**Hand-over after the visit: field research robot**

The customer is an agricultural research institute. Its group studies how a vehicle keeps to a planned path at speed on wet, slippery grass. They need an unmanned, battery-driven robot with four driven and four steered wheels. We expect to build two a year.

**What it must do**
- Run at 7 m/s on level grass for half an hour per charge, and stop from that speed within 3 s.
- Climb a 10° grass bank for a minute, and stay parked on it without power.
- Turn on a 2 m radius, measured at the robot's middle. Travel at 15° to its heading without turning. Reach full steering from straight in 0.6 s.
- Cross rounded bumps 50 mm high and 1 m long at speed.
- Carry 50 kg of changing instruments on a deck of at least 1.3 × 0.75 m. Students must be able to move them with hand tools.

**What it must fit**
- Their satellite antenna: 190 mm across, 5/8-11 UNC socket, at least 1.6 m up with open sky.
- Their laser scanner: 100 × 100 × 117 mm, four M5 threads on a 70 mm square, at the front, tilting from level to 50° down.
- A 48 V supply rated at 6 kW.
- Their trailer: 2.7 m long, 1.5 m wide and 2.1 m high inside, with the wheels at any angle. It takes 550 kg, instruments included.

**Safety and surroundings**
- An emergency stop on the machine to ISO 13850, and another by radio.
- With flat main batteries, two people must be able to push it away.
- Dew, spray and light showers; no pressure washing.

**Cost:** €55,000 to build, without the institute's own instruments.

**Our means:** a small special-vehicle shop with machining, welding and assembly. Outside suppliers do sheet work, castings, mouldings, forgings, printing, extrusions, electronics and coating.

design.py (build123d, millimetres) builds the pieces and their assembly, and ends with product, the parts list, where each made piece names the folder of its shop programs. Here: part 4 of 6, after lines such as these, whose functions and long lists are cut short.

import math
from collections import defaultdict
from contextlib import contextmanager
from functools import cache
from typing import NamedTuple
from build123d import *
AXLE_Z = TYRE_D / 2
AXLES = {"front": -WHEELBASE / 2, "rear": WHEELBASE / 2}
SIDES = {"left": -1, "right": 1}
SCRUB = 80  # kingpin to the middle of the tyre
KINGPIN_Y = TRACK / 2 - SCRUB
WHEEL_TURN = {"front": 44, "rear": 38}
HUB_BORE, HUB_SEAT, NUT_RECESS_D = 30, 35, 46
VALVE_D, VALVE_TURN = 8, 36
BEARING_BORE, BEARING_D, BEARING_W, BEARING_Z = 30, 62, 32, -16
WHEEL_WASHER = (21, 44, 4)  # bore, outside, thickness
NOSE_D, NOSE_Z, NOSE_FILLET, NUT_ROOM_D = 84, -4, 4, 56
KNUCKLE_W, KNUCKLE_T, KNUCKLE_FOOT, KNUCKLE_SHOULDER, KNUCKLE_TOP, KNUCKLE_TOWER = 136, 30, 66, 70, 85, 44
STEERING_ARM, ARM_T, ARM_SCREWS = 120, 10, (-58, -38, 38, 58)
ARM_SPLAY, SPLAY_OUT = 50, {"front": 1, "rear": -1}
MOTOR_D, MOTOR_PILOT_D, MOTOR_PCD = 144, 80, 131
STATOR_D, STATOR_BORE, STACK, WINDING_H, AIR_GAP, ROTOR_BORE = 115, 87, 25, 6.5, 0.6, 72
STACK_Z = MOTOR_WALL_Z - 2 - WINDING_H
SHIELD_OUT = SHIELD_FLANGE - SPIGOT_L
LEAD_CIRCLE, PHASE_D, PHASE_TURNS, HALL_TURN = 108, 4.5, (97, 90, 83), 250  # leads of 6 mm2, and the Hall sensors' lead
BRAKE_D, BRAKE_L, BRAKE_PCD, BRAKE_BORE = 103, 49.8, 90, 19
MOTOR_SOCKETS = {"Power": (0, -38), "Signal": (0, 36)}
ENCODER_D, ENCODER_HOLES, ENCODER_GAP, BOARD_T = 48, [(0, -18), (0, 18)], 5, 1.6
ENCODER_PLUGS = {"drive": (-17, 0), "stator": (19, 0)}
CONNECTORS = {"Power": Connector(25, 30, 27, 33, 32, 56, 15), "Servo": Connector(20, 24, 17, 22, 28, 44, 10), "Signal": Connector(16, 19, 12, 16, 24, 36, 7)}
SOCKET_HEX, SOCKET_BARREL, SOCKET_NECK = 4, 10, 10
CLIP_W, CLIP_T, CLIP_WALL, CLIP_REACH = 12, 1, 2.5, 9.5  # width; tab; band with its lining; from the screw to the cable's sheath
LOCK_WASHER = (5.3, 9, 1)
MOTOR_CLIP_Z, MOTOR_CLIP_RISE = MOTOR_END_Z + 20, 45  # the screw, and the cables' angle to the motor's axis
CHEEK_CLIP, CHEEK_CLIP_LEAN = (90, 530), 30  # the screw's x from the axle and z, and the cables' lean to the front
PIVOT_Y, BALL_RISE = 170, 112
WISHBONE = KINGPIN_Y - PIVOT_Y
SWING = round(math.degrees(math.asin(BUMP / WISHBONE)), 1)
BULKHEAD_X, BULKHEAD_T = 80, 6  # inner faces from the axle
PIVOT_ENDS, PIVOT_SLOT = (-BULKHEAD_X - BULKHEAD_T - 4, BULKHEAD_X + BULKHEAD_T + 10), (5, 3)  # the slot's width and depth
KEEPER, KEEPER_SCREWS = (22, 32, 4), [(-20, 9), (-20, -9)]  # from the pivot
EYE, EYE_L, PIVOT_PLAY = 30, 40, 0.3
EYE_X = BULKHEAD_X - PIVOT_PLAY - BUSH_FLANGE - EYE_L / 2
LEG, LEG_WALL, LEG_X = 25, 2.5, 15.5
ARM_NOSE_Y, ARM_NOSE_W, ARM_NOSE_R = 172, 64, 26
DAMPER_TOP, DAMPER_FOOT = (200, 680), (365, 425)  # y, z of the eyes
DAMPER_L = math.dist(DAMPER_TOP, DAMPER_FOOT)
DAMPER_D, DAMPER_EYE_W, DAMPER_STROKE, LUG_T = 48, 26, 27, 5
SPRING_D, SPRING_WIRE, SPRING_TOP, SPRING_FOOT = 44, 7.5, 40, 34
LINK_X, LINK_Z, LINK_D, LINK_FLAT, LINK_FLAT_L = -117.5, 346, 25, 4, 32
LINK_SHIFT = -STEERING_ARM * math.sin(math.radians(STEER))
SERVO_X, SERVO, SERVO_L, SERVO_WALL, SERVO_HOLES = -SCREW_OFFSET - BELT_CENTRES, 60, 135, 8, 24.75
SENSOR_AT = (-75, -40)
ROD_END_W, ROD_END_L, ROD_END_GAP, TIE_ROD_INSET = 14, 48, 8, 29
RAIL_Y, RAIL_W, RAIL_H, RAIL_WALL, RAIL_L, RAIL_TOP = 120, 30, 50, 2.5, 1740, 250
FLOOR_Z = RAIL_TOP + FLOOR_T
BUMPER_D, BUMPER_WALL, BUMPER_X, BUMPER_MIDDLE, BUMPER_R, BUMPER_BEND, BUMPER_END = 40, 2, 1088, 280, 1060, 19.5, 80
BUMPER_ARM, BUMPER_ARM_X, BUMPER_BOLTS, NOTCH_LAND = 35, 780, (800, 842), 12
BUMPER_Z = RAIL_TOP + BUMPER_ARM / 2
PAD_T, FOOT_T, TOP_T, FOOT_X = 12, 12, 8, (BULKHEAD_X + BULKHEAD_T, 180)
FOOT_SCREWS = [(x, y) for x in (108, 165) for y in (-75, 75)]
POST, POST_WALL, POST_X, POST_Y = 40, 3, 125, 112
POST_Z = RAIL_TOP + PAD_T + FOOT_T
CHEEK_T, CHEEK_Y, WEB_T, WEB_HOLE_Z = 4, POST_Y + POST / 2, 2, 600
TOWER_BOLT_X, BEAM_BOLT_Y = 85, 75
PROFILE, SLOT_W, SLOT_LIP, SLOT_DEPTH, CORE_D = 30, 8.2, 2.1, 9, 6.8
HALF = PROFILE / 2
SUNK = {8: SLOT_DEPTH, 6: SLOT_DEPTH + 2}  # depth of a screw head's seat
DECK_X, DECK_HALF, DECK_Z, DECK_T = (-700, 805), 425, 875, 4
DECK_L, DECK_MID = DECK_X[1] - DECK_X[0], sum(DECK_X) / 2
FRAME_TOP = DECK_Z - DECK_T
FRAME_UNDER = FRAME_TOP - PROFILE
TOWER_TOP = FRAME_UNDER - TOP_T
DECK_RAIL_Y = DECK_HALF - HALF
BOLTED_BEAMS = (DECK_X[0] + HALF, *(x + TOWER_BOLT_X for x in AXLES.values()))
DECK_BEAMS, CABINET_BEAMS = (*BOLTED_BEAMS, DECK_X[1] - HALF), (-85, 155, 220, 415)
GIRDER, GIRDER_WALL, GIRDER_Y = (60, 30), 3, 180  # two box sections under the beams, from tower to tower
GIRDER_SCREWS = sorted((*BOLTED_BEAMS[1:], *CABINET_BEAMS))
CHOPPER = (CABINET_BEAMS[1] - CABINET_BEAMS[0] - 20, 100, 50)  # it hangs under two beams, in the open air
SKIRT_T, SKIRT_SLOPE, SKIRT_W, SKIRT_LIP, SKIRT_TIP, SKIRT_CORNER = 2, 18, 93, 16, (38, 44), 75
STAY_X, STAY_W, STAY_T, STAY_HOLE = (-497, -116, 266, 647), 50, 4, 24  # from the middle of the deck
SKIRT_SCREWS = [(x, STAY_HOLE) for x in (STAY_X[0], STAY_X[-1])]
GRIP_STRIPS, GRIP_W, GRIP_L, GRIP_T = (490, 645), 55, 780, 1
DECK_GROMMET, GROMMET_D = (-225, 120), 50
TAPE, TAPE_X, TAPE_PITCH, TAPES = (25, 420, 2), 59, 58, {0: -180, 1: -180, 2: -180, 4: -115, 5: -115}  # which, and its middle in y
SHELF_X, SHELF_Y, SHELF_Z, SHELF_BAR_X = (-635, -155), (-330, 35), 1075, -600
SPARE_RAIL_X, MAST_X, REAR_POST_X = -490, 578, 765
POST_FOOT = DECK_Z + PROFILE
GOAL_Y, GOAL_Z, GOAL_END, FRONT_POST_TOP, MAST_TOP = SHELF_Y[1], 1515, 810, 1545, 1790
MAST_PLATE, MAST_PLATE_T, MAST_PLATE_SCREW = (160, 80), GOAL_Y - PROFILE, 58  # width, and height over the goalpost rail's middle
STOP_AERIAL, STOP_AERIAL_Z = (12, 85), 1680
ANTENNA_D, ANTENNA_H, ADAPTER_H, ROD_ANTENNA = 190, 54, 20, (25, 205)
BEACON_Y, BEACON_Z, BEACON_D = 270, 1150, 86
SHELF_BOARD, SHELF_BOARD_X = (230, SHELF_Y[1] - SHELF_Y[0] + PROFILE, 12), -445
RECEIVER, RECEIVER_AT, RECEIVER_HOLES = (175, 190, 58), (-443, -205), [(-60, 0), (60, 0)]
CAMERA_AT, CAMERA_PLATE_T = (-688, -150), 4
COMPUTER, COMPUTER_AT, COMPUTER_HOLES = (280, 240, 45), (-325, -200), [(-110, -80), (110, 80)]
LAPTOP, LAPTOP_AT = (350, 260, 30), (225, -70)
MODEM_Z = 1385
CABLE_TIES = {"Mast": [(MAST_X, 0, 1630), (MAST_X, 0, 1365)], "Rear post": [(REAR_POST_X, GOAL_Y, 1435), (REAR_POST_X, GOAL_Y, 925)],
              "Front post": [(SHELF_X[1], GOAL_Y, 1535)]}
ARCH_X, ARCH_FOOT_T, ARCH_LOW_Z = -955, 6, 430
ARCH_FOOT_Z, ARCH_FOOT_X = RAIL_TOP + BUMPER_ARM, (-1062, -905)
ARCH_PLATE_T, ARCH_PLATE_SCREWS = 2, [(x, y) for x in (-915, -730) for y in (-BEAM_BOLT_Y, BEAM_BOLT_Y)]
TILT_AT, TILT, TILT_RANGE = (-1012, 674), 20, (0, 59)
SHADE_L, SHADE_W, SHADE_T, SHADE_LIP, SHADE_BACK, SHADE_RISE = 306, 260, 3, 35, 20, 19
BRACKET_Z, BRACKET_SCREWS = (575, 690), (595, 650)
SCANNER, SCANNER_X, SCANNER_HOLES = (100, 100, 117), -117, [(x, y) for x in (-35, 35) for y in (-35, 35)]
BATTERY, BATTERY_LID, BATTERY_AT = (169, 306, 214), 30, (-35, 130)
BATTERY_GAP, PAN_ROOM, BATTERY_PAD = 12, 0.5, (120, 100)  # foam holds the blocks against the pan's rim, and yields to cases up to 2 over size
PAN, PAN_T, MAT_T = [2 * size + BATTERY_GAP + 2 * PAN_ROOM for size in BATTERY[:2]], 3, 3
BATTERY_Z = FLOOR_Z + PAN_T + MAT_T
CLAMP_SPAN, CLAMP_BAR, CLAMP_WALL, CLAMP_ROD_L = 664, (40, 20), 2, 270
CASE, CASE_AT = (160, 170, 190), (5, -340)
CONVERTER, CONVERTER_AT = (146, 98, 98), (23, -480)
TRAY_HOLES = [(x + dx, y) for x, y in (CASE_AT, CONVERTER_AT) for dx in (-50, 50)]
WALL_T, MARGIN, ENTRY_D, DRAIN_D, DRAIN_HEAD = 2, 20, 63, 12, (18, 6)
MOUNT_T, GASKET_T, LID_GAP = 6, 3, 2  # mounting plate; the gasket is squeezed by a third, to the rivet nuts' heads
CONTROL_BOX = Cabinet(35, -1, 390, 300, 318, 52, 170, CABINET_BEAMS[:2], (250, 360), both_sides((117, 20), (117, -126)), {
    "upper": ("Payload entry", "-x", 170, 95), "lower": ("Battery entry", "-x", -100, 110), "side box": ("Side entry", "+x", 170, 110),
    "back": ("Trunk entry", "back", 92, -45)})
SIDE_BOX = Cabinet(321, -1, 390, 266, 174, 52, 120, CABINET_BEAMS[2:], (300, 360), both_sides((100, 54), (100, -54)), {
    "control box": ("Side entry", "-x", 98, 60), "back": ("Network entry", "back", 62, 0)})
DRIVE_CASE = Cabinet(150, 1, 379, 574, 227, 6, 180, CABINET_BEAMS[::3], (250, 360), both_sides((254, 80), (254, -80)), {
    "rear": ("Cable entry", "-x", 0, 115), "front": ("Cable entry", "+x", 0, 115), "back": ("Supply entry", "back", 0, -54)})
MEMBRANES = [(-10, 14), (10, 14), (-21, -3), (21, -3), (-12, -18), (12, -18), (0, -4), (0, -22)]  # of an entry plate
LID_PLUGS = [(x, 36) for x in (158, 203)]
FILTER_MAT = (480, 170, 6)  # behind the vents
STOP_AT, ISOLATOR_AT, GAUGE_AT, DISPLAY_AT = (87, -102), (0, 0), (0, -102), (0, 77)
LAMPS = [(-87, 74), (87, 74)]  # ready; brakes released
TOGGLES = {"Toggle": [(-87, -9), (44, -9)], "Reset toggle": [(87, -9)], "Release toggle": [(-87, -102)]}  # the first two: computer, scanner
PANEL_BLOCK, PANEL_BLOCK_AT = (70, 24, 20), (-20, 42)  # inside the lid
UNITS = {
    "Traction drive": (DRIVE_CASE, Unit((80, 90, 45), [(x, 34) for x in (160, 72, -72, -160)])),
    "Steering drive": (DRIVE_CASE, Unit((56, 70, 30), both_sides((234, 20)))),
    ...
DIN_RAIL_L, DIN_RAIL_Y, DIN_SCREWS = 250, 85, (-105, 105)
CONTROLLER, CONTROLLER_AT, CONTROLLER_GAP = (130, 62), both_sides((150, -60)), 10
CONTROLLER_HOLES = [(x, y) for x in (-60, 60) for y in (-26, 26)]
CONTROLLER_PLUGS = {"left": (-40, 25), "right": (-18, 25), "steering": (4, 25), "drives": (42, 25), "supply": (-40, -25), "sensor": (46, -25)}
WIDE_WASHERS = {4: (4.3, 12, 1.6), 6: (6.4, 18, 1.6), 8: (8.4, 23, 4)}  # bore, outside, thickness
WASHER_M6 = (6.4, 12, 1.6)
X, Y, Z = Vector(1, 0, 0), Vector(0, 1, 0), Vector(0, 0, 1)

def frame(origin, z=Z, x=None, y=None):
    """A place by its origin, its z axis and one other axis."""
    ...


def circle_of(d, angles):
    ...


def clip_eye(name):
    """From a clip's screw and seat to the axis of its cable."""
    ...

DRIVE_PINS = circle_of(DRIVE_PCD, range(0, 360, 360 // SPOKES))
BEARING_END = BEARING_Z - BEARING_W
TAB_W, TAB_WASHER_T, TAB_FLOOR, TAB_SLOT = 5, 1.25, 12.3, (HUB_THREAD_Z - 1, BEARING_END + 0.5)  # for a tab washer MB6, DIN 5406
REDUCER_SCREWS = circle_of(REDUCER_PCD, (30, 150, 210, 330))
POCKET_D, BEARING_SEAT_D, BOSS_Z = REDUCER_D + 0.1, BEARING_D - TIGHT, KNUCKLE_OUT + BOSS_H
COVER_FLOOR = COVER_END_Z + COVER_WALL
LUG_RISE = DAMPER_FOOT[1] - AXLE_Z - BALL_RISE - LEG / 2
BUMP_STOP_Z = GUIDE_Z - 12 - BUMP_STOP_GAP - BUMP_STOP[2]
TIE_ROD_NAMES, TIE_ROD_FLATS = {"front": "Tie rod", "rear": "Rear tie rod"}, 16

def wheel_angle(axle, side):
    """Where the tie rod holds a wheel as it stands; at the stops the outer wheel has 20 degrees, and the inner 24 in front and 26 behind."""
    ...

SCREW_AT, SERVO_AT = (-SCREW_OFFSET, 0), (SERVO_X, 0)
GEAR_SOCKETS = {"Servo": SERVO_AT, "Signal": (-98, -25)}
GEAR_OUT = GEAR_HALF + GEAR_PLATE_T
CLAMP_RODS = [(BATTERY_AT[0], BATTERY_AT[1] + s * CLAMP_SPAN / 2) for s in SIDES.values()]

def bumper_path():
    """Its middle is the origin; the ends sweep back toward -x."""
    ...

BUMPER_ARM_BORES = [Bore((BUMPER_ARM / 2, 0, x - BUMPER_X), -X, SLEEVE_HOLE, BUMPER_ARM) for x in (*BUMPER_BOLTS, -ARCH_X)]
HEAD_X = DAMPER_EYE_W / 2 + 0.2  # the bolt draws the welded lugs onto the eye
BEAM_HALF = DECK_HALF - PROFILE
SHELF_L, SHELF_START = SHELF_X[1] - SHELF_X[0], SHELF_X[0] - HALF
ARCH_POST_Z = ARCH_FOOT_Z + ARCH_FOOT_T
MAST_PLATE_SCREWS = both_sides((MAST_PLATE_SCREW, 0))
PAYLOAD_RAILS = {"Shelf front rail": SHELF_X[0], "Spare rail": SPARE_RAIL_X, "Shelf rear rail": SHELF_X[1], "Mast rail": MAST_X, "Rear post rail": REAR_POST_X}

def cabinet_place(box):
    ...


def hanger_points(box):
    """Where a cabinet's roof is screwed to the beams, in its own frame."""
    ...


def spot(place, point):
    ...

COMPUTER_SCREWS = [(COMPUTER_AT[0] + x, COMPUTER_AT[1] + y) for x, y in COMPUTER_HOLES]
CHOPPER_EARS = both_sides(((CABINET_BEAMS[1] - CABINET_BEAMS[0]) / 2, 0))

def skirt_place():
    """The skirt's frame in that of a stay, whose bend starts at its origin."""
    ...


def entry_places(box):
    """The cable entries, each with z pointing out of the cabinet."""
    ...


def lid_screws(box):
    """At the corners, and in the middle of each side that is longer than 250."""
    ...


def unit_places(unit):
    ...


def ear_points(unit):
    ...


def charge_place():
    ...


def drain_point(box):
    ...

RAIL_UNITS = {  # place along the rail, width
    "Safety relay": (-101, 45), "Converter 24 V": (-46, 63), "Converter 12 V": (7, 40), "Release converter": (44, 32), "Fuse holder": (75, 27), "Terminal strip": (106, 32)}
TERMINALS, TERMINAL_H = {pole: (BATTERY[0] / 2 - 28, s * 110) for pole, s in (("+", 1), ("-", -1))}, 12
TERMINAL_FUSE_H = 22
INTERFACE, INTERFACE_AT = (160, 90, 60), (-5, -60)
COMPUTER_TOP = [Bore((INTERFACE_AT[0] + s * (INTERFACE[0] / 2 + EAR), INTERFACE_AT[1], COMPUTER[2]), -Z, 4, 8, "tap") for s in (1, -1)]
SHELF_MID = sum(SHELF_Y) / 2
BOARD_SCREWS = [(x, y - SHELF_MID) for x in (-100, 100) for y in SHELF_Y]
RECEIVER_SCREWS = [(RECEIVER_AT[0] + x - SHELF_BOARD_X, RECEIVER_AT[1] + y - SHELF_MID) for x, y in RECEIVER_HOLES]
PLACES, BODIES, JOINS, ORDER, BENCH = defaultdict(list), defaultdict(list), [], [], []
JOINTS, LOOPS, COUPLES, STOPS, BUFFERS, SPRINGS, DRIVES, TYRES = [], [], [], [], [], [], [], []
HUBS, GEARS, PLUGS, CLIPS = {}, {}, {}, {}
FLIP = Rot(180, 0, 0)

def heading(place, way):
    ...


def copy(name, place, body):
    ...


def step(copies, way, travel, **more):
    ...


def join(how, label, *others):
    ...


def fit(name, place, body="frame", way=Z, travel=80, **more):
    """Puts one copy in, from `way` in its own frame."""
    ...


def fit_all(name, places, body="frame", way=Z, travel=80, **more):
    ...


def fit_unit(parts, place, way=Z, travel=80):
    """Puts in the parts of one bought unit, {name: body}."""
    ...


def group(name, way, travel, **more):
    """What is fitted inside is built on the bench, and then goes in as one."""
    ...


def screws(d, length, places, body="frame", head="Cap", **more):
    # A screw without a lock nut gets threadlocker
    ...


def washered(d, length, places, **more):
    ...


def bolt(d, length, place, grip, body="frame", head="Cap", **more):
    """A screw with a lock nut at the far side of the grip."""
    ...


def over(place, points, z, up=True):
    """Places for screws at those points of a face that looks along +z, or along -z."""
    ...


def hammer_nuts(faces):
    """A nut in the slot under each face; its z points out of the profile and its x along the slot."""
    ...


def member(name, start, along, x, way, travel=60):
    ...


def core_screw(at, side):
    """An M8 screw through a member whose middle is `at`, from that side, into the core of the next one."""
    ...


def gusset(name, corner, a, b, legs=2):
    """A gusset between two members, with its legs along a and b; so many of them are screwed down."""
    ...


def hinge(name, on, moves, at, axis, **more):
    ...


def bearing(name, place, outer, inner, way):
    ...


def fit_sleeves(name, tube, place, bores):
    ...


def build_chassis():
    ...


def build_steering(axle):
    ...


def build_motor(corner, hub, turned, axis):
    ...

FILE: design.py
def build_wishbone(corner, level, pivot):
    """pivot: x along the shaft, y outward, z away from the knuckle."""
    body = f"{corner} {level} wishbone"
    ball = pivot * Pos(0, WISHBONE, 0)
    with group(body, heading(pivot, Z), 30):
        nose = fit("Wishbone nose", ball, body)
        eyes = []
        for s in (1, -1):
            start, end = Vector(s * EYE_X, EYE / 2), Vector(s * LEG_X, ARM_NOSE_Y)
            along = (end - start).normalized()
            leg = fit("Wishbone leg", pivot * frame((start + end) / 2, along, y=s * Z), body, -Z, 30)
            eyes.append(fit("Wishbone eye", pivot * frame((s * EYE_X, 0, 0), s * X, Y), body, -X, 30))
            join("weld", leg, nose, eyes[-1])
        if level == "upper":
            for x in (HEAD_X, -HEAD_X - LUG_T):
                join("weld", fit("Damper lug", pivot * frame((x, DAMPER_FOOT[0] - PIVOT_Y, LEG / 2 + LUG_RISE), X, y=Z), body, Y, 30), nose)
        for s, eye in zip((1, -1), eyes):
            join("press", fit("Pivot bush", pivot * frame((s * (EYE_X + EYE_L / 2), 0, 0), s * X), body, travel=25), eye)
        housing = fit_unit({"Ball joint": body, "Ball stud": f"{corner} knuckle"}, ball, -Z, 40)[0]
        join("press", housing, nose)
        join("snap", fit("Ball joint circlip", ball * Pos(0, 0, LEG / 2), body, travel=10), housing)
    return ball.position


def build_corner(axle, side_name):
    side, corner, x = SIDES[side_name], f"{axle} {side_name}", AXLES[axle]
    knuckle, wheel = f"{corner} knuckle", f"{corner} wheel"
    hub = HUBS[corner] = Pos(x, side * KINGPIN_Y, AXLE_Z) * Rot(0, 0, wheel_angle(axle, side)) * frame((0, side * SCRUB, 0), side * Y, y=Z)
    turned, axis = hub * Rot(0, 0, WHEEL_TURN[axle]), heading(hub, -side * Z)
    pivots = {level: frame((x, side * PIVOT_Y, AXLE_Z + k * BALL_RISE), k * Z, y=side * Y) for level, k in (("upper", 1), ("lower", -1))}
    with group(f"{corner} corner", side * Y, 120):
        body = fit("Knuckle", hub, knuckle)
        rings = bearing("Wheel bearing", hub * Pos(0, 0, BEARING_END), knuckle, wheel, Z)
        join("snap", fit("Bearing circlip", hub * Pos(0, 0, BEARING_Z), knuckle, travel=20), body)
        join("press", body, rings[0], fit("Hub seal", hub * Pos(0, 0, NOSE_Z - 1) * FLIP, knuckle, -Z, 20))
        with group(f"{corner} hub shaft", heading(hub, Z), 100):
            shaft = fit("Hub shaft", turned, wheel)
            join("press", shaft, *fit_all("Drive pin", over(turned, DRIVE_PINS, 0), wheel, travel=30))
        join("press", shaft, rings[1])
        fit("Tab washer", turned * Pos(0, 0, BEARING_END) * FLIP, wheel, travel=60)
        fit("Hub nut", turned * Pos(0, 0, BEARING_END - TAB_WASHER_T) * FLIP, wheel, travel=60)
        build_motor(corner, hub, turned, axis)
        screws(6, 55, over(hub, REDUCER_SCREWS, BOSS_Z), knuckle)
        seat = hub * frame((0, KNUCKLE_SHOULDER, -SCRUB), Y, side * X)
        flipped = heading(seat, Y).Y * side * SPLAY_OUT[axle] < 0
        arm = seat * Pos(0, 0, ARM_T) * FLIP if flipped else seat
        fit("Steering arm", arm, knuckle, -Z if flipped else Z, 40)
        screws(8, 25, over(seat, [(r, 0) for r in ARM_SCREWS], ARM_T), knuckle)
        balls = {level: build_wishbone(corner, level, pivot) for level, pivot in pivots.items()}
    for pivot in pivots.values():
        place = frame(pivot.position, X, side * Y)
        keeper = place * Pos(0, 0, BULKHEAD_X + BULKHEAD_T)
        fit("Pivot shaft", place, travel=PIVOT_ENDS[1] - PIVOT_ENDS[0])
        fit("Pivot keeper", keeper, path=[Y * -5 * side, X * 20])
        screws(6, 10, over(keeper, KEEPER_SCREWS, KEEPER[2]))
    for name in MOTOR_SOCKETS:
        fit(f"{name} plug", PLUGS[corner, name], knuckle, path=[heading(hub, Z * -17), X * 220])

    upper, lower = f"{corner} upper wishbone", f"{corner} lower wishbone"
    hinge(f"{corner} suspension", "frame", upper, pivots["upper"].position, side * X, range=[-SWING, SWING])
    hinge(lower, "frame", lower, pivots["lower"].position, side * X)
    JOINTS.append({"name": f"{corner} kingpin", "type": "ball", "on": upper, "moves": knuckle, "at": balls["upper"], "axis": Z})
    LOOPS.append({"type": "ball", "between": [knuckle, lower], "at": balls["lower"], "axis": Z})
    hinge(wheel, knuckle, wheel, hub.position, axis)
    build_tie_rod(corner, axle, Vector(x + LINK_X, side * PIVOT_Y + LINK_SHIFT, LINK_Z + LINK_FLAT), spot(arm, (STEERING_ARM, ARM_SPLAY, 0 if flipped else ARM_T)))


def build_tie_rod(corner, axle, inner_seat, outer_seat):
    body, holders = f"{corner} tie rod", (f"{axle} centre link", f"{corner} knuckle")
    balls = [seat + Z * (ROD_END_GAP + ROD_END_W / 2) for seat in (inner_seat, outer_seat)]
    along = (balls[1] - balls[0]).normalized()
    for seat, holder in zip((inner_seat, outer_seat), holders):
        fit("Rod end spacer", Pos(seat), holder, travel=10)
    with group(body, Z, 60):
        fit(TIE_ROD_NAMES[axle], frame(balls[0] + along * TIE_ROD_INSET, along, y=Z), body)
        for ball, out, holder in zip(balls, (-along, along), holders):
            fit("Jam nut", frame(ball - out * TIE_ROD_INSET, out, y=Z), body, travel=10)
            fit_unit({"Rod end": body, "Rod end ball": holder}, frame(ball, out, y=Z), travel=30)
    inner, outer = [Pos(ball + Z * ROD_END_W / 2) for ball in balls]
    screws(10, 35, [inner], holders[0])
    bolt(10, 45, outer, ROD_END_W + ROD_END_GAP + ARM_T, holders[1])
    JOINTS.append({"name": body, "type": "ball", "on": holders[0], "moves": body, "at": balls[0], "axis": Z})
    LOOPS.append({"type": "ball", "between": [body, holders[1]], "at": balls[1], "axis": Z})


TOWER_ENTRY = frame((AXLES["front"] + POST_X - WEB_T / 2, 0, WEB_HOLE_Z), X, Y)


def build_tower(axle):
    at = Pos(AXLES[axle], 0, 0)
    with group(f"{axle} tower", Z, 300):
        foot = fit("Tower foot", at * Pos(0, 0, POST_Z - FOOT_T))
        posts = fit_all("Tower post", [at * Pos(POST_X, s * POST_Y, POST_Z) for s in (1, -1)])
        join("weld", foot, *posts)
        web = fit("Tower web", at * frame((POST_X - WEB_T / 2, 0, 0), X, Y))
        join("weld", web, *posts)
        cheeks = [fit("Tower cheek", at * frame((0, y, 0), -Y, X), way=way) for y, way in ((CHEEK_Y + CHEEK_T, -Z), (-CHEEK_Y, Z))]
        for cheek, post in zip(cheeks, posts):
            join("weld", cheek, post)
        for x in (HEAD_X, -HEAD_X - LUG_T):
            join("weld", fit("Tower head", at * frame((x, 0, 0), X, Y), way=X, travel=380), *cheeks)
        join("weld", fit("Tower top", at * Pos(0, 0, TOWER_TOP)), *posts, *cheeks)
    screws(10, 25, over(at, FOOT_SCREWS, POST_Z), path=[Z * 30, X * 120])
    if axle == "front":
        join("snap", fit("Tower grommet", TOWER_ENTRY, travel=10), web)


def build_damper(axle, side_name):
    side, corner = SIDES[side_name], f"{axle} {side_name}"
    top, foot = [Vector(AXLES[axle], side * y, z) for y, z in (DAMPER_TOP, DAMPER_FOOT)]
    up = (top - foot).normalized()
    place = frame(top, up, side * X)
    body, rod, wishbone = f"{corner} damper", f"{corner} damper rod", f"{corner} upper wishbone"
    seat = SPRING_FOOT - DAMPER_L
    parts = [copy("Damper", place, body), copy("Damper rod", place, rod), copy("Damper spring", place * Pos(0, 0, seat), body)]
    buffer = copy("Bump stop", place * Pos(0, 0, BUMP_STOP_Z), rod)
    step([*parts, buffer], heading(place, Y), 80)
    grip = 2 * (HEAD_X + LUG_T)
    for eye, holder in ((top, "frame"), (foot, wishbone)):
        bolt(10, 50, frame(eye - X * grip / 2, -X), grip, holder)
    hinge(body, "frame", body, top, X)
    JOINTS.append({"name": rod, "type": "slide", "on": body, "moves": rod, "at": foot, "axis": up, "range": [-DAMPER_STROKE, DAMPER_STROKE]})
    LOOPS.append({"between": [rod, wishbone], "at": foot, "axis": X})
    STOPS.extend({"joint": rod, "at": s * DAMPER_STROKE, "between": parts[:2]} for s in (-1, 1))
    BUFFERS.append([buffer, parts[0]])
    SPRINGS.append({"copy": parts[2], "from": [body, spot(place, (0, 0, -SPRING_TOP))], "to": [rod, spot(place, (0, 0, seat))]})


def build_wheel(axle, side_name):
    corner = f"{axle} {side_name}"
    hub, body = HUBS[corner], f"{corner} wheel"
    turned = hub * Rot(0, 0, WHEEL_TURN[axle])
    with group(body, heading(hub, Z), 80):
        rim = fit("Wheel", turned, body)
        # Tube and tyre are levered over the rim and inflated
        fit("Inner tube", turned * Rot(0, 0, VALVE_TURN), body, in_place="opened")
        tyre = fit("Tyre", hub, body, in_place="opened")
        join("press", tyre, rim)
    fit("Wheel washer", turned * Pos(0, 0, HUB_SEAT), body, travel=30)
    fit("Wheel nut", turned * Pos(0, 0, HUB_SEAT + WHEEL_WASHER[2]), body, travel=30)
    TYRES.append([body, tyre])


def clip_pair(corner, where, seat, body="frame"):
    """Two clips with their tabs on each other; the power cable lies toward the seat's x. Returns the face on top."""
    for k, name in enumerate(MOTOR_SOCKETS):
        CLIPS[corner, name, where] = seat * Pos(0, 0, k * CLIP_T) * Rot(0, 0, k * 180)
        fit(f"{name} clip", CLIPS[corner, name, where], body, travel=30)
    return seat * Pos(0, 0, 2 * CLIP_T)


def build_clips(axle, side_name):
    """The clips of one wheel drive's cables: behind the motor, and outside on the tower's cheek."""
    side, corner = SIDES[side_name], f"{axle} {side_name}"
    hub, knuckle = HUBS[corner], f"{corner} knuckle"
    rear = X * math.copysign(1, heading(hub, X).X)
    top = clip_pair(corner, "motor", hub * frame(rear * MOTOR_D / 2 + Z * MOTOR_CLIP_Z, rear, -Y.rotate(Axis.X, -MOTOR_CLIP_RISE)), knuckle)
    fit("Lock washer M5", top, knuckle, travel=30)
    screws(5, 10, [top * Pos(0, 0, LOCK_WASHER[2])], knuckle, path=[heading(top, Z * 30), X * 220])
    x, z = CHEEK_CLIP
    top = clip_pair(corner, "cheek", frame((AXLES[axle] + x, side * (CHEEK_Y + CHEEK_T), z), side * Y, -X.rotate(Axis.Y, -CHEEK_CLIP_LEAN)))
    bolt(5, 16, top, 2 * CLIP_T + CHEEK_T)


def build_bumper(axle):
    out = math.copysign(1, AXLES[axle])
    middle = frame((out * BUMPER_X, 0, BUMPER_Z), Z, out * X)
    path = bumper_path()
    with group(f"{axle} bumper", out * X, 120):
        tube = fit("Bumper", middle)
        for s in (1, -1):
            place = middle * frame((0, s * RAIL_Y, 0), X, Z)
            arm = fit("Bumper arm", place, way=-Z, travel=30)
            join("weld", tube, arm)
            fit_sleeves("Arm sleeve", arm, place, BUMPER_ARM_BORES)
        join("press", tube, *fit_all("Bumper plug", [middle * frame(path @ k, path % k * (2 * k - 1)) for k in (0, 1)], travel=20))
    for x in BUMPER_BOLTS:
        for s in (1, -1):
            bolt(8, 100, Pos(out * x, s * RAIL_Y, ARCH_FOOT_Z), BUMPER_ARM + RAIL_H)


def build_batteries():
    join("glue", fit("Battery mat", Pos(*BATTERY_AT, BATTERY_Z - MAT_T)), "Battery pan-1")
    for turn in (180, 0):
        for s in (1, -1):
            place = Pos(*BATTERY_AT, BATTERY_Z) * Rot(0, 0, turn) * Pos((BATTERY[0] + BATTERY_GAP) / 2, s * (BATTERY[1] + BATTERY_GAP) / 2)
            pad = frame((-BATTERY[0] / 2, 0, BATTERY[2] / 2), -X, Y) if s > 0 else frame((0, BATTERY[1] / 2, BATTERY[2] / 2), Y, X)
            with group(f"battery {len(PLACES['Battery']) + 1}", Z, 250):
                battery = fit("Battery", place)
                join("glue", fit("Battery pad", place * pad, travel=10), battery)
            for pole, point in TERMINALS.items():
                if (battery, pole) == ("Battery-1", "+"):
                    fit("Terminal fuse", place * Pos(*point, BATTERY[2] + TERMINAL_H), travel=20)
                else:
                    join("press", fit("Terminal boot", place * Pos(*point, BATTERY[2]), travel=20), battery)
    top = BATTERY_Z + BATTERY[2] + CLAMP_BAR[1]
    fit("Clamp bar", frame((*BATTERY_AT, top - CLAMP_BAR[1] / 2), Y, Z), way=X)
    for point in CLAMP_RODS:
        fit("Clamp rod", Pos(*point, top + 14), travel=CLAMP_ROD_L)
        fit_all("Lock nut M8", [Pos(*point, top), Pos(*point, RAIL_TOP) * FLIP], travel=20)
    fit("Payload battery", Pos(*CASE_AT, FLOOR_Z))
    fit("Payload converter", Pos(*CONVERTER_AT, FLOOR_Z))
    screws(6, 12, over(Location(), TRAY_HOLES, RAIL_TOP, False))


def build_arch():
    ys = (-BEAM_BOLT_Y, BEAM_BOLT_Y)
    with group("arch", Z, 300):
        fit("Arch foot", Pos(ARCH_X, 0, ARCH_FOOT_Z))
        for y in ys:
            member("Arch post", (ARCH_X, y, ARCH_POST_Z), Z, X, Z)
            screws(8, 25, [Pos(ARCH_X, y, ARCH_FOOT_Z) * FLIP])
            member("Arch low rail", (ARCH_X + HALF, y, ARCH_LOW_Z), X, Z, X)
            core_screw((ARCH_X, y, ARCH_LOW_Z), -X)
            member("Arch top rail", (ARCH_X - HALF, y, FRAME_UNDER - HALF), X, Z, Z)
            core_screw((ARCH_X, y, FRAME_UNDER - HALF), Z)
            gusset("Large gusset", (ARCH_X + HALF, y, FRAME_UNDER - PROFILE), X, -Z)
            gusset("Small gusset", (ARCH_X + HALF, y, ARCH_LOW_Z - HALF), X, -Z)
        hammer_nuts(over(Location(), ARCH_PLATE_SCREWS, FRAME_UNDER))
        fit("Arch plate", Pos(0, 0, FRAME_UNDER))
        screws(6, 10, over(Location(), ARCH_PLATE_SCREWS, FRAME_UNDER + ARCH_PLATE_T), head="Button")
    for s, y in zip((-1, 1), ys):
        bolt(8, 55, Pos(ARCH_X, s * RAIL_Y, ARCH_POST_Z), ARCH_FOOT_T + BUMPER_ARM)
        screws(8, 25, [frame((AXLES["front"] - BULKHEAD_X, y, ARCH_LOW_Z), X)])


HOOD = Pos(TILT_AT[0], 0, TILT_AT[1]) * Rot(0, -TILT, 0) * Pos(0, 0, SHADE_RISE) * FLIP


def build_scanner():
    faces = [frame((ARCH_X - HALF, s * BEAM_BOLT_Y, z), -X, Z) for s in (1, -1) for z in BRACKET_SCREWS]
    hammer_nuts(faces)
    bracket = fit("Scanner bracket", frame((ARCH_X - HALF, 0, 0), -X, y=Z))
    screws(6, 10, [face * Pos(0, 0, SHADE_T) for face in faces])
    with group("scanner", -X, 80):
        hood = fit("Scanner hood", HOOD, "scanner")
        fit("Scanner", HOOD * Pos(SCANNER_X, 0, SHADE_T), "scanner")
        screws(5, 12, over(HOOD * Pos(SCANNER_X, 0, 0), SCANNER_HOLES, 0, False), "scanner", "Button")
    for s in (1, -1):
        bolt(8, 20, frame((TILT_AT[0], s * SHADE_W / 2, TILT_AT[1]), s * Y), 2 * SHADE_T, head="Button", path=[Y * -20 * s, Z * -250, X * -300])
    hinge("scanner tilt", "frame", "scanner", (TILT_AT[0], 0, TILT_AT[1]), -Y, range=[a - TILT for a in TILT_RANGE], holds_by=[hood, bracket])


def panel_device(parts, nut, at, lift=0):
    labels = fit_unit(dict.fromkeys(parts, "frame"), at * Pos(0, 0, lift), travel=60)
    fit(nut, at * Pos(0, 0, -WALL_T) * FLIP, travel=60)
    return labels[0]


def build_panel(panel, face):
    fit("Stop disc", face * Pos(STOP_AT), travel=10)
    button = panel_device(["Stop button", "Stop head"], "Panel nut M22", face * Pos(STOP_AT), 1)
    join("snap", fit("Stop contacts", face * Pos(*STOP_AT, 1), way=-Z, travel=30), button)
    coupling = fit("Isolator coupling", face * Pos(ISOLATOR_AT), way=-Z, travel=40)
    fit("Panel nut M22", face * Pos(ISOLATOR_AT), travel=40)
    join("press", fit("Isolator handle", face * Pos(ISOLATOR_AT), travel=30), coupling)
    panel_device(["Battery gauge"], "Gauge nut", face * Pos(GAUGE_AT))
    for point in LAMPS:
        panel_device(["Lamp"], "Panel nut M16", face * Pos(point))
    for name, points in TOGGLES.items():
        for point in points:
            panel_device([name], "Panel nut M12", face * Pos(point))
    join("glue", fit("Panel block", face * Pos(*PANEL_BLOCK_AT, -WALL_T) * FLIP, travel=30), panel)
    join("snap", fit("Display", face * Pos(DISPLAY_AT), travel=30), panel)


def build_mounting_plate(name, box, back):
    top = back * Pos(0, 0, MOUNT_T)
    with group(f"{name.lower()} plate", heading(back, Z), box.deep + 20):
        fit(f"{name} plate", back)
        for unit_name, (home, unit) in UNITS.items():
            for place in unit_places(unit) if home == box else ():
                fit(unit_name, top * place)
                screws(4, 8, over(top * place, ear_points(unit), 3))
        if box == CONTROL_BOX:
            at = top * Pos(0, DIN_RAIL_Y)
            rail = fit("DIN rail", at)
            screws(4, 6, over(at, [(x, 0) for x in DIN_SCREWS], 1))
            for unit_name, (x, width) in RAIL_UNITS.items():
                join("snap", fit(unit_name, at * Pos(x, 0), travel=120), rail)
        for point in CONTROLLER_AT if box == DRIVE_CASE else ():
            at = top * Pos(point)
            fit_all("Controller spacer", over(at, CONTROLLER_HOLES, 0))
            fit("Axle controller", at * Pos(0, 0, CONTROLLER_GAP))
            screws(3, 16, over(at, CONTROLLER_HOLES, CONTROLLER_GAP + BOARD_T))
    fit_all("Lock nut M6", over(top, box.studs, 0), travel=box.deep)

def build_cabinet(name, box, lid_name):
    place = cabinet_place(box)
    lid = place * Pos(0, 0, box.deep + LID_GAP)
    with group(name.lower(), -Z, box.h):
        shell = fit(name, place)
        join("press", shell, *fit_all("Clinch stud", over(place, box.studs, 0), way=-Z, travel=20))
        with group(f"{name.lower()} roof", Z, 40):
            roof = fit(f"{name} roof", place * frame((0, box.top, 0), -Y, X))
            join("press", roof, *fit_all("Clinch nut", [place * frame(Vector(p) - Y * WALL_T, -Y) for p in hanger_points(box)], travel=15))
        bottom = place * frame((0, WALL_T - box.h / 2, 0), -Y, X)
        floor, front = fit(f"{name} floor", bottom), fit(f"{name} front", place * Pos(0, 0, box.deep - WALL_T))
        join("weld", shell, roof, floor)
        join("weld", front, shell, roof, floor)
        join("crimp", front, *fit_all("Rivet nut", over(place, lid_screws(box), box.deep), travel=20))
        join("snap", floor, fit("Breather drain", bottom * Pos(*drain_point(box), WALL_T), travel=10))
        join("snap", shell, *[fit(box.entries[entry][0], place * at, travel=10) for entry, at in entry_places(box).items()])
        build_mounting_plate(name, box, place * Pos(0, 0, WALL_T))
        if box == CONTROL_BOX:
            socket = place * charge_place()
            fit("Charging socket", socket, travel=40)
            fit("Panel nut M22", socket * Pos(0, 0, -WALL_T) * FLIP, path=[heading(socket, Z * -50), heading(place, Z * box.deep)])
        with group(lid_name.lower(), heading(place, Z), 80):
            cover = fit(lid_name, lid)
            join("glue", cover, fit(f"{name} gasket", lid * FLIP * Rot(0, 0, 180)))
            if box == CONTROL_BOX:
                build_panel(cover, lid * Pos(0, 0, WALL_T))
            if box == DRIVE_CASE:
                join("snap", cover, *fit_all("Lid plug", over(lid, LID_PLUGS, WALL_T), travel=10))
                join("glue", cover, fit("Filter mat", lid * Pos(0, 0, -FILTER_MAT[2]), way=-Z))
        screws(4, 12, over(lid, lid_screws(box), WALL_T), head="Button")
    heads = [place * frame(Vector(p) + Y * (PROFILE + DECK_T), Y) for p in hanger_points(box)]
    fit_all("Washer M6", heads, travel=10)
    screws(6, 45, [head * Pos(0, 0, WASHER_M6[2]) for head in heads], head="Button")


def build_payload_rail(name, uprights):
    """A rail across the deck, with the uprights {y: name} that are screwed to it from below."""
    x, z = PAYLOAD_RAILS[name], DECK_Z + HALF
    with group(name.lower(), Z, 60):
        rail = member(name, (x, -DECK_HALF, z), Y, Z, Z)
        for y, upright in uprights.items():
            member(upright, (x, y, POST_FOOT), Z, X, Z)
            core_screw((x, y, z), -Z)
        join("press", rail, *fit_all("End cap", [frame((x, s * DECK_HALF, z), s * Y, X) for s in (1, -1)], travel=15))
    screws(6, 30, [Pos(x, s * DECK_RAIL_Y, POST_FOOT - SUNK[6]) for s in (1, -1)])


def build_skirts():
    for side in SIDES.values():
        edge = frame((DECK_MID, side * (DECK_HALF + 2), FRAME_UNDER - STAY_T), Z, y=side * Y)
        stays = [edge * Pos(x, 0) for x in STAY_X]
        hammer_nuts([stay * Pos(0, -HALF - 2, STAY_T) * FLIP for stay in stays])
        fit_all("Skirt stay", stays, way=-Z, travel=20)
        screws(6, 12, [stay * Pos(0, -HALF - 2, 0) * FLIP for stay in stays])
        fit("Skirt", edge * skirt_place(), travel=40)
        screws(4, 6, over(edge * skirt_place(), SKIRT_SCREWS, SKIRT_T), head="Button")


def build_deck():
    z = FRAME_TOP - HALF
    with group("deck", Z, 700):
        member("Deck rail", (DECK_X[0], -DECK_RAIL_Y, z), X, -Y, Z)
        for x in DECK_BEAMS + CABINET_BEAMS:
            member("Deck beam" if x in DECK_BEAMS else "Cabinet beam", (x, -BEAM_HALF, z), Y, Z, Y)
            core_screw((x, -DECK_RAIL_Y, z), -Y)
        member("Deck rail", (DECK_X[0], DECK_RAIL_Y, z), X, Y, Y)
        for x in DECK_BEAMS + CABINET_BEAMS:
            core_screw((x, DECK_RAIL_Y, z), Y)
        for y in (-GIRDER_Y, GIRDER_Y):
            faces = [frame((x, y, FRAME_UNDER), -Z, Y) for x in GIRDER_SCREWS]
            hammer_nuts(faces)
            fit("Deck girder", frame((0, y, FRAME_UNDER - GIRDER[0] / 2), X, Z), way=-X)
            fit_all("Cap screw M6x10", [face * Pos(0, 0, GIRDER_WALL) for face in faces], travel=GIRDER[0] + 10)
        chopper = Pos(sum(CABINET_BEAMS[:2]) / 2, 0, FRAME_UNDER) * FLIP
        faces = [chopper * Pos(ear) * Rot(0, 0, 90) for ear in CHOPPER_EARS]
        hammer_nuts(faces)
        fit("Brake chopper", chopper)
        screws(6, 10, [face * Pos(0, 0, 3) for face in faces])
        hammer_nuts([frame((x, s * DECK_RAIL_Y, FRAME_TOP), Z, X) for x in PAYLOAD_RAILS.values() for s in (1, -1)])
        plate = fit("Deck plate", Pos(0, 0, FRAME_TOP))
        build_payload_rail("Shelf front rail", dict.fromkeys(SHELF_Y, "Shelf post"))
        build_payload_rail("Spare rail", {})
        build_payload_rail("Shelf rear rail", {SHELF_Y[0]: "Shelf post", GOAL_Y: "Front post", BEACON_Y: "Beacon pole"})
        build_payload_rail("Mast rail", {0: "Mast"})
        build_payload_rail("Rear post rail", {GOAL_Y: "Rear post"})
        join("snap", fit("Deck grommet", Pos(*DECK_GROMMET, FRAME_TOP), travel=15), plate)
        join("glue", plate, *fit_all("Grip strip", [Pos(x, 0, DECK_Z) for x in GRIP_STRIPS]))
        build_cabinet("Control box", CONTROL_BOX, "Control panel")
        build_cabinet("Side box", SIDE_BOX, "Side box lid")
        build_cabinet("Drive case", DRIVE_CASE, "Perforated lid")
        build_skirts()
        computer = Pos(*COMPUTER_AT, DECK_Z)
        fit("Computer", computer)
        screws(6, 12, over(Location(), COMPUTER_SCREWS, FRAME_TOP, False))
        fit("Interface box", computer * Pos(*INTERFACE_AT, COMPUTER[2]))
        screws(4, 8, [computer * Pos(Vector(bore.at) + Z * 3) for bore in COMPUTER_TOP])
    for y in (BEAM_BOLT_Y, -BEAM_BOLT_Y):
        screws(8, 45, [Pos(x, y, DECK_Z) for x in BOLTED_BEAMS[1:]])
        head, grip, way_in = Pos(BOLTED_BEAMS[0], y, DECK_Z), DECK_T + 2 * PROFILE, [Z * -20, Y * y, X * -450]
        screws(8, 80, [head])
        fit("Wide washer M8", head * Pos(0, 0, -grip) * FLIP, path=way_in)
        fit("Lock nut M8", head * Pos(0, 0, -grip - WIDE_WASHERS[8][2]) * FLIP, path=way_in)
    return plate


def build_shelf():
    z = SHELF_Z - HALF
    near, far = SHELF_Y
    for x in SHELF_X:
        gusset("Small gusset", (x, near - HALF, POST_FOOT), -Y, Z)
    gusset("Small gusset", (SPARE_RAIL_X, near - HALF, POST_FOOT), -Y, Z, legs=1)
    member("Shelf outer side", (SHELF_START, near, z), X, Z, Z)
    member("Shelf inner side", (SHELF_START, far, z), X, Z, Z)
    member("Shelf bar", (SHELF_BAR_X, near + HALF, z), Y, Z, Z)
    for at, side in (((SHELF_X[0], near), Z), ((SHELF_X[1], near), Z), ((SHELF_X[0], far), Z), ((SHELF_X[1], far), X), ((SHELF_BAR_X, near), -Y),
                     ((SHELF_BAR_X, far), Y)):
        core_screw((*at, z), side)
    gusset("Large gusset", (SHELF_X[1] - HALF, far, SHELF_Z), -X, Z)
    board = Pos(SHELF_BOARD_X, SHELF_MID, SHELF_Z)
    hammer_nuts(over(board, BOARD_SCREWS, 0))
    with group("receiver", Z, 40):
        fit("Shelf board", board)
        fit_unit({"Receiver": "frame", "Receiver display": "frame"}, Pos(*RECEIVER_AT, SHELF_Z + SHELF_BOARD[2]))
        washered(6, 20, over(board, RECEIVER_SCREWS, 0, False))
    washered(6, 20, over(board, BOARD_SCREWS, SHELF_BOARD[2]), head="Button")
    face = frame((SHELF_BAR_X, CAMERA_AT[1], SHELF_Z), Z, Y)
    hammer_nuts([face])
    fit("Camera plate", Pos(*CAMERA_AT, SHELF_Z))
    screws(6, 10, [face * Pos(0, 0, CAMERA_PLATE_T)])
    fit("Camera", Pos(*CAMERA_AT, SHELF_Z + CAMERA_PLATE_T))
    screws(6, 12, [Pos(*CAMERA_AT, SHELF_Z) * FLIP])


def build_masts():
    cross = frame((MAST_X, GOAL_Y - HALF, GOAL_Z), -Y, X)
    face = frame((MAST_X, HALF, GOAL_Z + MAST_PLATE_SCREW), Y, Z)
    hammer_nuts([face])
    fit("Mast plate", cross, way=-Z, travel=20)
    screws(6, 12, [face * Pos(0, 0, MAST_PLATE_T)])
    for name, start, z in (("Mast brace", MAST_X - HALF, GOAL_Z - PROFILE), ("Goalpost rail", SHELF_X[1] + HALF, GOAL_Z)):
        face = frame((MAST_X, GOAL_Y - HALF, z), -Y, X)
        with group(name.lower(), Y, 60):
            rail = member(name, (start, GOAL_Y, z), X, Z, Z)
            hammer_nuts([face, *(over(cross, MAST_PLATE_SCREWS, 0) if z == GOAL_Z else ())])
        screws(6, 30, [face * Pos(0, 0, MAST_PLATE_T + PROFILE - SUNK[6])])
    screws(6, 12, over(cross, MAST_PLATE_SCREWS, MAST_PLATE_T))
    core_screw((SHELF_X[1], GOAL_Y, GOAL_Z), -X)
    core_screw((REAR_POST_X, GOAL_Y, GOAL_Z), Z)
    join("press", fit("End cap", frame((GOAL_END, GOAL_Y, GOAL_Z), X, Y), travel=15), rail)
    fit("Antenna adapter", Pos(MAST_X, 0, MAST_TOP))
    fit_unit({"Antenna": "frame", "Antenna ring": "frame"}, Pos(MAST_X, 0, MAST_TOP + ADAPTER_H))
    fit("Rod antenna", Pos(SHELF_X[1], GOAL_Y, FRONT_POST_TOP))
    fit_unit({"Beacon": "frame", "Beacon lens": "frame"}, Pos(SHELF_X[1], BEACON_Y, BEACON_Z))
    face = frame((MAST_X, -HALF, MODEM_Z), -Y, Z)
    hammer_nuts([face])
    fit("Radio modem", frame(face.position, -Y, X))
    screws(6, 10, [face * Pos(0, 0, 3)])
    face = frame((MAST_X + HALF, 0, STOP_AERIAL_Z), X, Z)
    hammer_nuts([face])
    fit("Stop aerial", face)
    screws(6, 10, [face * Pos(0, 0, 3)])
    for post, points in CABLE_TIES.items():
        join("tie", f"{post}-1", *fit_all("Cable tie", map(Pos, points), in_place="tied"))


def build_robot():
    corners = [(axle, side) for axle in AXLES for side in SIDES]
    build_chassis()
    for axle in AXLES:
        build_bumper(axle)
        build_steering(axle)
    for corner in corners:
        build_corner(*corner)
    build_arch()
    for axle in AXLES:
        build_tower(axle)
    for corner in corners:
        build_damper(*corner)
        build_wheel(*corner)
    build_batteries()
    deck = build_deck()
    build_shelf()
    build_masts()
    build_scanner()
    for corner in corners:
        build_clips(*corner)
    tapes = fit_all("Hook tape", [Pos(TAPE_X + k * TAPE_PITCH, y, DECK_Z) for k, y in TAPES.items()])
    join("glue", deck, *tapes)
    join("rests", fit_unit({"Laptop": "frame", "Laptop lid": "frame"}, Pos(*LAPTOP_AT, DECK_Z + TAPE[2]))[0], *tapes)  # the hook tape grips it


def placed(name, piece):
    return [place * piece for place in PLACES[name]]


# ---------------------------------------------------------------- cables

CABLES = []
RED, WHITE, BLUE = "#8e1f1a rubber", "#e6e6e0 rubber", "#1f6f8c rubber"
FREE = "no body"  # a corner in a hanging loop: it only aims the cable at the bends before and after it


class Fast(NamedTuple):
    """A corner of a route that moves with a body; all others are points on the frame."""
    body: str
    at: Vector


def cable(d, *route, finish="black rubber", radius=6):
    """Lays a cable round the corners of its route, at so many diameters' radius where there is room."""
    bodies, points = zip(*[c if isinstance(c, Fast) else ("frame", Vector(c)) for c in route])
    runs = [b - a for a, b in zip(points, points[1:])]
    wanted = [0, *[radius * d * math.tan(math.radians(a.get_angle(b)) / 2) for a, b in zip(runs, runs[1:])], 0]
    share = [min(1, (run.length - 1) / (a + b + 1e-9)) for run, a, b in zip(runs, wanted, wanted[1:])]
    through = [[bodies[0], points[0], runs[0].normalized()]]
    for k in range(1, len(runs)):
        reach, before, after = wanted[k] * min(share[k - 1], share[k]), runs[k - 1].normalized(), runs[k].normalized()
        through += [[bodies[k], points[k] - before * reach, before], [bodies[k], points[k] + after * reach, after]] if reach > 0.5 else [[bodies[k], points[k],
                after]]
    through = [point for point in through if point[0] != FREE]
    CABLES.append({"d": d, "finish": finish, "through": [*through, [bodies[-1], points[-1], runs[-1].normalized()]]})


def within(place, *points, body="frame"):
    return [Fast(body, spot(place, p)) for p in points]


def lead(place, reach, body="frame"):
    """From a terminal straight out along its z."""
    return within(place, (0, 0, 0), (0, 0, reach), body=body)


def riser(place, z, level):
    """A lead in a cabinet, from so far over the mounting plate up to that height over the back."""
    return lead(place, level - WALL_T - MOUNT_T - z)


def terminal(name, x, y, level, k=0):
    high = UNITS[name][1].size[2]
    return riser(PLACES[name][k] * Pos(x, y, high), high, level)


def rail_terminal(name, x, side, level):
    return riser(PLACES[name][0] * Pos(x, side * 42, 65), 65, level)


def plug(name, k, level):
    return riser(PLACES["Axle controller"][k] * Pos(*CONTROLLER_PLUGS[name], BOARD_T), CONTROLLER_GAP + BOARD_T, level)


def behind(name, deep, reach, x=0, k=0):
    """A lead from the back of a panel device."""
    return lead(PLACES[name][k] * Pos(x, 0, -deep) * FLIP, reach)


def link(d, start, end, *via, **more):
    """A cable between two leads."""
    cable(d, *start, *via, *end[::-1], **more)


def leaving(box, entry, hole, inside=50, outside=50):
    """Out of a cabinet through one membrane of an entry."""
    return within(cabinet_place(box) * entry_places(box)[entry], *[(*MEMBRANES[hole], z) for z in (-inside, -6, 3, outside) if z])


def entering(*way, **reaches):
    return leaving(*way, **reaches)[::-1]


def from_plug(owner, name, reach, body="frame"):
    size = CONNECTORS[name]
    return within(PLUGS[owner, name], *[(size.reach + x, 0, size.high) for x in (-12, 2, reach)], body=body)


def through_clip(corner, name, where, before, after, body="frame"):
    """Upward through a clip, from a corner so far before it to one so far after it."""
    clip, (reach, rise) = CLIPS[corner, name, where], clip_eye(name)
    up = math.copysign(1, heading(clip, Y).Z)
    return within(clip, *[(reach, up * y, rise) for y in (-before, -CLIP_W / 2, CLIP_W / 2, after)], body=body)


MOTOR_BENDS = {"Power": (120, 40, 50), "Signal": (55, 65, 45)}  # reach from the plug; the corners before and after the clip
LOOP_AIM = (120, 120, -30)  # from the last of them to the rear, up and inward
CHEEK_BENDS = {"Power": (110, 95), "Signal": (70, 80)}  # the corners before and after the clip on the cheek


def from_motor(corner, name):
    """From the plug along the motor to a clip on its housing, near the kingpin, and from there up and to the rear."""
    hub, body, (reach, before, after) = HUBS[corner], f"{corner} knuckle", MOTOR_BENDS[name]
    rear = math.copysign(1, heading(hub, X).X)
    held = through_clip(corner, name, "motor", before, after, body)
    return [*from_plug(corner, name, reach, body), *held, Fast(FREE, held[-1].at + heading(hub, (rear * LOOP_AIM[0], *LOOP_AIM[1:])))]


def up_through_deck(k, above=45):
    """Six cables lie side by side in the grommet."""
    at = Vector(DECK_GROMMET) + Vector(circle_of(26, [k * 60])[0])
    return [at + Z * z for z in (FRAME_UNDER - 80, FRAME_TOP - 5, DECK_Z + 5, DECK_Z + above)]


def coil(centre, a, b, turns, rise, start=0):
    """Spare length, wound up; eight corners to a turn."""
    return [Vector(centre) + Vector(a * math.cos(t), b * math.sin(t), rise * k / 8) for k in range(round(8 * turns) + 1) for t in [math.radians(start + 45 * k)]]


def lay_supply():
    def pole(k, sign, rise=0, reach=45):
        return lead(PLACES["Battery"][k] * Pos(*TERMINALS[sign], BATTERY[2] + TERMINAL_H + rise), reach)

    box = cabinet_place(CONTROL_BOX)
    for k in range(3):
        link(12, pole(k, "-"), pole(k + 1, "+"), radius=3.5)
    slack = [(-190, -215, 552), (-130, -235, 420), (-105, -262, 325), (-195, -310, 345), (-235, -320, 450), (-225, -320, 544)]  # the deck can be lifted with the cables on
    cable(12, *pole(0, "+", TERMINAL_FUSE_H), *slack, *entering(CONTROL_BOX, "lower", 0, inside=58, outside=0), terminal("Main fuse", 0, -34, 100)[0], radius=8)
    cable(12, *pole(3, "-", reach=75), (-110, -180, 650), (-215, -285, 655), (-215, -340, 544), *entering(CONTROL_BOX, "lower", 1, inside=106, outside=0),
          terminal("Minus bar", 0, 2, 120)[0], radius=8)
    link(12, terminal("Main fuse", 0, 30, 106), terminal("Isolator", 0, 22, 106), finish=RED)
    link(12, terminal("Isolator", 0, -22, 108), terminal("Contactor", 0, 17, 108), finish=RED)
    for hole, start, level, finish in ((0, ("Contactor", 0, -16), 108, RED), (1, ("Minus bar", 0, 26), 86, "black rubber")):
        cable(12, *terminal(*start, level), *leaving(CONTROL_BOX, "back", hole, inside=level, outside=120), *entering(DRIVE_CASE, "back", 1 - hole, inside=88, outside=120),
              *terminal("Distribution block", -MEMBRANES[1 - hole][0], -2, 88)[::-1], finish=finish)
    cable(12, *lead(PLACES["Brake chopper"][0] * frame((CHOPPER[0] / 2, -28, 22), X), 90), (235, 60, 665), *entering(DRIVE_CASE, "back", 6, inside=112, outside=85),
          *terminal("Distribution block", 0, 26, 112)[::-1])
    for k, (x, _) in enumerate(UNITS["Traction drive"][1].places):
        for y, finish in ((abs(x) / 6, RED), (abs(x) / 6 + 7, "black rubber")):
            link(6.5, terminal("Distribution block", math.copysign(18, x), y, 66 + abs(x) / 8), terminal("Traction drive", 0, y + 4, 66 + abs(x) / 8, k), finish=finish)
    for k, s in enumerate((1, -1)):
        link(6, terminal("Distribution block", s * 21, 3, 98), terminal("Steering drive", 0, 21, 98, k))
    link(5, terminal("Main fuse", 10, 40, 131), rail_terminal("Fuse holder", 0, -1, 131), finish=RED)
    link(5, rail_terminal("Fuse holder", 9, 1, 127), behind("Charging socket", 30, 30, 4), *within(box, (136, 127, 127), (136, -60, 127)), finish=RED)
    link(5, behind("Charging socket", 30, 50, -4), terminal("Minus bar", 8, -28, 80), *within(box, (50, -132, 80)))


def lay_controls():
    box = cabinet_place(CONTROL_BOX)
    link(5, terminal("Isolator", 18, -30, 92), rail_terminal("Fuse holder", -9, -1, 92), finish=RED)
    link(5, rail_terminal("Fuse holder", -9, 1, 97), rail_terminal("Converter 24 V", 26, 1, 97), finish=RED)
    link(5, rail_terminal("Fuse holder", -9, 1, 90), rail_terminal("Converter 12 V", 16, 1, 90), finish=RED)
    link(5, terminal("Minus bar", -12, 30, 90), rail_terminal("Converter 24 V", -14, -1, 90))
    link(5, rail_terminal("Converter 24 V", 15, -1, 90), rail_terminal("Converter 12 V", -5, -1, 90))
    link(5, rail_terminal("Converter 24 V", -18, 1, 90), rail_terminal("Safety relay", 4, 1, 90))
    link(5, rail_terminal("Converter 24 V", 10, 1, 104), rail_terminal("Terminal strip", -11, 1, 104))
    link(4, rail_terminal("Release converter", 0, 1, 111), rail_terminal("Terminal strip", -4, 1, 111))
    link(3, rail_terminal("Fuse holder", 6, -1, 84), rail_terminal("Terminal strip", -3, -1, 84))
    link(8, rail_terminal("Safety relay", 14, -1, 120), rail_terminal("Terminal strip", -11, -1, 120))
    link(4, rail_terminal("Safety relay", -14, -1, 122), terminal("Contactor", -20, 22, 122))
    cable(6, *lead(PLACES["Payload battery"][0] * frame((-60, 63, CASE[2] - 7), Y), 25), (-170, -270, 440), *entering(CONTROL_BOX, "lower", 5, inside=45, outside=55),
          *within(box, (54, -132, 121)), *rail_terminal("Release converter", 0, -1, 121)[::-1])
    block = PLACES["Panel block"][0]
    slack = within(box, (112, 190, 150), (-120, 190, 150), (-120, PANEL_BLOCK_AT[1], 160))  # the lid comes off by 300, and then its plug is drawn
    cable(10, *rail_terminal("Terminal strip", 6, 1, 150), *slack, *within(block, (-PANEL_BLOCK[0] / 2, 0, 12.5)))
    devices = [("Lamp", 36, 0), ("Toggle", 28, 0), ("Release toggle", 28, 0), ("Battery gauge", 40, 0), ("Display", 2, 0), ("Stop contacts", 47, 0), ("Toggle", 28, 1),
               ("Reset toggle", 28, 0), ("Lamp", 36, 1)]
    for n, (name, deep, k) in enumerate(devices):
        link(3, behind(name, deep, max(12, 42 - deep), k=k), lead(block * Pos(7.5 * n - 30, 0, PANEL_BLOCK[2]), 20))
    for k, x in enumerate((12, 3)):
        cable(8, *rail_terminal("Terminal strip", x, -1, 100), *leaving(CONTROL_BOX, "back", 2 + k, inside=100, outside=120),
              *entering(DRIVE_CASE, "back", 3 - k, inside=60, outside=120), *plug("supply", 1 - k, 60)[::-1])
        link(6, plug("drives", k, 66), terminal("Steering drive", 14, -8, 66, k))
        link(3, plug("steering", k, 58), terminal("Steering drive", -14, -30, 58, k))
        outer, inner = (0, 1) if k == 0 else (3, 2)
        link(6, terminal("Steering drive", 0, 10, 74, k), terminal("Traction drive", 20 - 40 * k, -4, 74, outer))
        link(6, terminal("Traction drive", 40 * k - 20, -4, 74, outer), terminal("Traction drive", 20 - 40 * k, -4, 74, inner))
    link(5, terminal("Traction drive", -25, -10, 122, 1), terminal("Traction drive", 25, -10, 122, 2))
    for hole, x, (name, level) in zip((2, 3), (-2, 8), (("Gyro", 81), ("Network switch", 60))):
        cable(5, *rail_terminal("Converter 12 V", x, 1, 118), *within(box, (45, 167, 118)), *leaving(CONTROL_BOX, "side box", hole, inside=60)[:2],
              *entering(SIDE_BOX, "control box", 5 - hole, inside=35)[2:], *terminal(name, -12, 20, level)[::-1])
    link(5, terminal("Gyro", 12, -12, 62), terminal("Network switch", -12, -12, 62))
    cable(5, *terminal("Network switch", 15, -20, 62), *leaving(SIDE_BOX, "back", 2, inside=62, outside=120),
          *entering(DRIVE_CASE, "back", 5, inside=130, outside=60), *terminal("Traction drive", 30, -30, 130, 2)[::-1])


def through_tower(y, before=45, after=70):
    """Rearward through the front tower's grommet."""
    return within(TOWER_ENTRY, *[(y, 0, z) for z in (-before, -7, 7, after)])


def lay_motor(hub, body):
    """Each phase lead runs half a turn round the room behind the brake, so that the cover can be lifted off and the lead be reached."""
    def ring(d, z, *angles):
        return [(*p, z) for p in circle_of(d, angles)]

    windings, floor, board = STACK_Z - STACK - WINDING_H, COVER_FLOOR + 5.5, COVER_FLOOR + ENCODER_GAP + BOARD_T + 2
    (px, py), (sx, sy) = MOTOR_SOCKETS.values()
    insert = CONNECTORS["Power"].neck / 2 - 3
    for k, turn in enumerate(PHASE_TURNS):
        end = Vector(px, py, floor) + Vector(circle_of(2 * insert, [212 - 32 * k])[0])
        cable(PHASE_D, *within(hub, *ring(LEAD_CIRCLE, windings, turn), *ring(LEAD_CIRCLE, floor, turn), *ring(LEAD_CIRCLE - 10 * k, floor, 135, 180, 225), end, body=body),
              radius=3)
    cable(4, *within(hub, *ring(LEAD_CIRCLE, windings, HALL_TURN), *ring(LEAD_CIRCLE, board, HALL_TURN, 285, 320), (52, 0, board),
                     (ENCODER_PLUGS["stator"][0] + 3, 0, board), body=body), radius=3)
    cable(4, *within(hub, (ENCODER_PLUGS["drive"][0] - 3, 0, board), (-34, 0, board), (-34, sy, board), (sx - 5, sy, board), body=body), radius=3)
    cable(3, *within(hub, *ring(68, SHIELD_OUT - BRAKE_L, 60), *ring(68, floor - 2, 60), *ring(80, floor - 2, 10, -40), (px + insert, py, floor - 2), body=body), radius=3)


def lay_axle(k, axle):
    x, gear = AXLES[axle], GEARS[axle]
    for side_name, side in SIDES.items():
        corner, n = f"{axle} {side_name}", int((side > 0) == (axle == "rear"))
        knuckle, drive = f"{corner} knuckle", 2 * k + 1 - n
        lay_motor(HUBS[corner], knuckle)
        # A loop behind the wishbones, as long on one side as on the other, takes steering and bump; from there the cables rise on the tower's cheek
        power = [(x + 270 + 25 * side, 170, 400)]
        signal = [(x + 200 + 25 * side, 180, 475)]
        if axle == "front":
            power += [(x + 110, CHEEK_Y + 14, 745), (x + 225, CHEEK_Y + 14, 745)]
            signal += [(x + 120, CHEEK_Y + 24, 715), (x + 210, CHEEK_Y + 24, 715)]
        else:
            power += [(x - 95 + 9 * side, CHEEK_Y + 14, 635)]
            signal += [(x, CHEEK_Y + 30, 625), (x - 120 + 5 * side, CHEEK_Y + 24, 612)]
        for name, route, hole, y, reach in (("Power", power, n, -20, 68), ("Signal", signal, 2 + n, -37, 42)):
            home = terminal("Traction drive", 0, y, 0, drive)[0]
            inside = abs(home.at.X - DRIVE_CASE.x - math.copysign(DRIVE_CASE.w / 2, x))
            loop, *onward = [(a, side * b, c) for a, b, c in route]
            cable(CONNECTORS[name].cable, *from_motor(corner, name), loop, *through_clip(corner, name, "cheek", *CHEEK_BENDS[name]), *onward,
                  *entering(DRIVE_CASE, axle, hole, inside=inside, outside=reach + (9 * side if axle == "rear" else 60)), home)
        link(3, terminal("Traction drive", -22, -38, 64, drive), plug(side_name, k, 64))
    wall, (sensor_x, sensor_y) = -GEAR_OUT + 2 * SOCKET_NECK, SENSOR_AT
    cable(CONNECTORS["Servo"].cable, *within(gear, (*SERVO_AT, GEAR_OUT - SERVO_WALL - SERVO_L), (*SERVO_AT, wall)))
    cable(4, *within(gear, (sensor_x - 8, sensor_y, -35), (*GEAR_SOCKETS["Signal"], -35), (*GEAR_SOCKETS["Signal"], wall)), radius=3)
    for name, d, hole, home, y in (("Servo", 10, 6, terminal("Steering drive", 0, -32, 115, k), 190), ("Signal", 5, 7, plug("sensor", k, 115), 200)):
        route = [(x - 60, y, 560), (x + 200, y, 590)] if axle == "front" else [(x - 115, y + 30, 570)]
        cable(d, *from_plug(axle, name, 140), *route, *entering(DRIVE_CASE, axle, hole, inside=17, outside=48), *home[::-1])
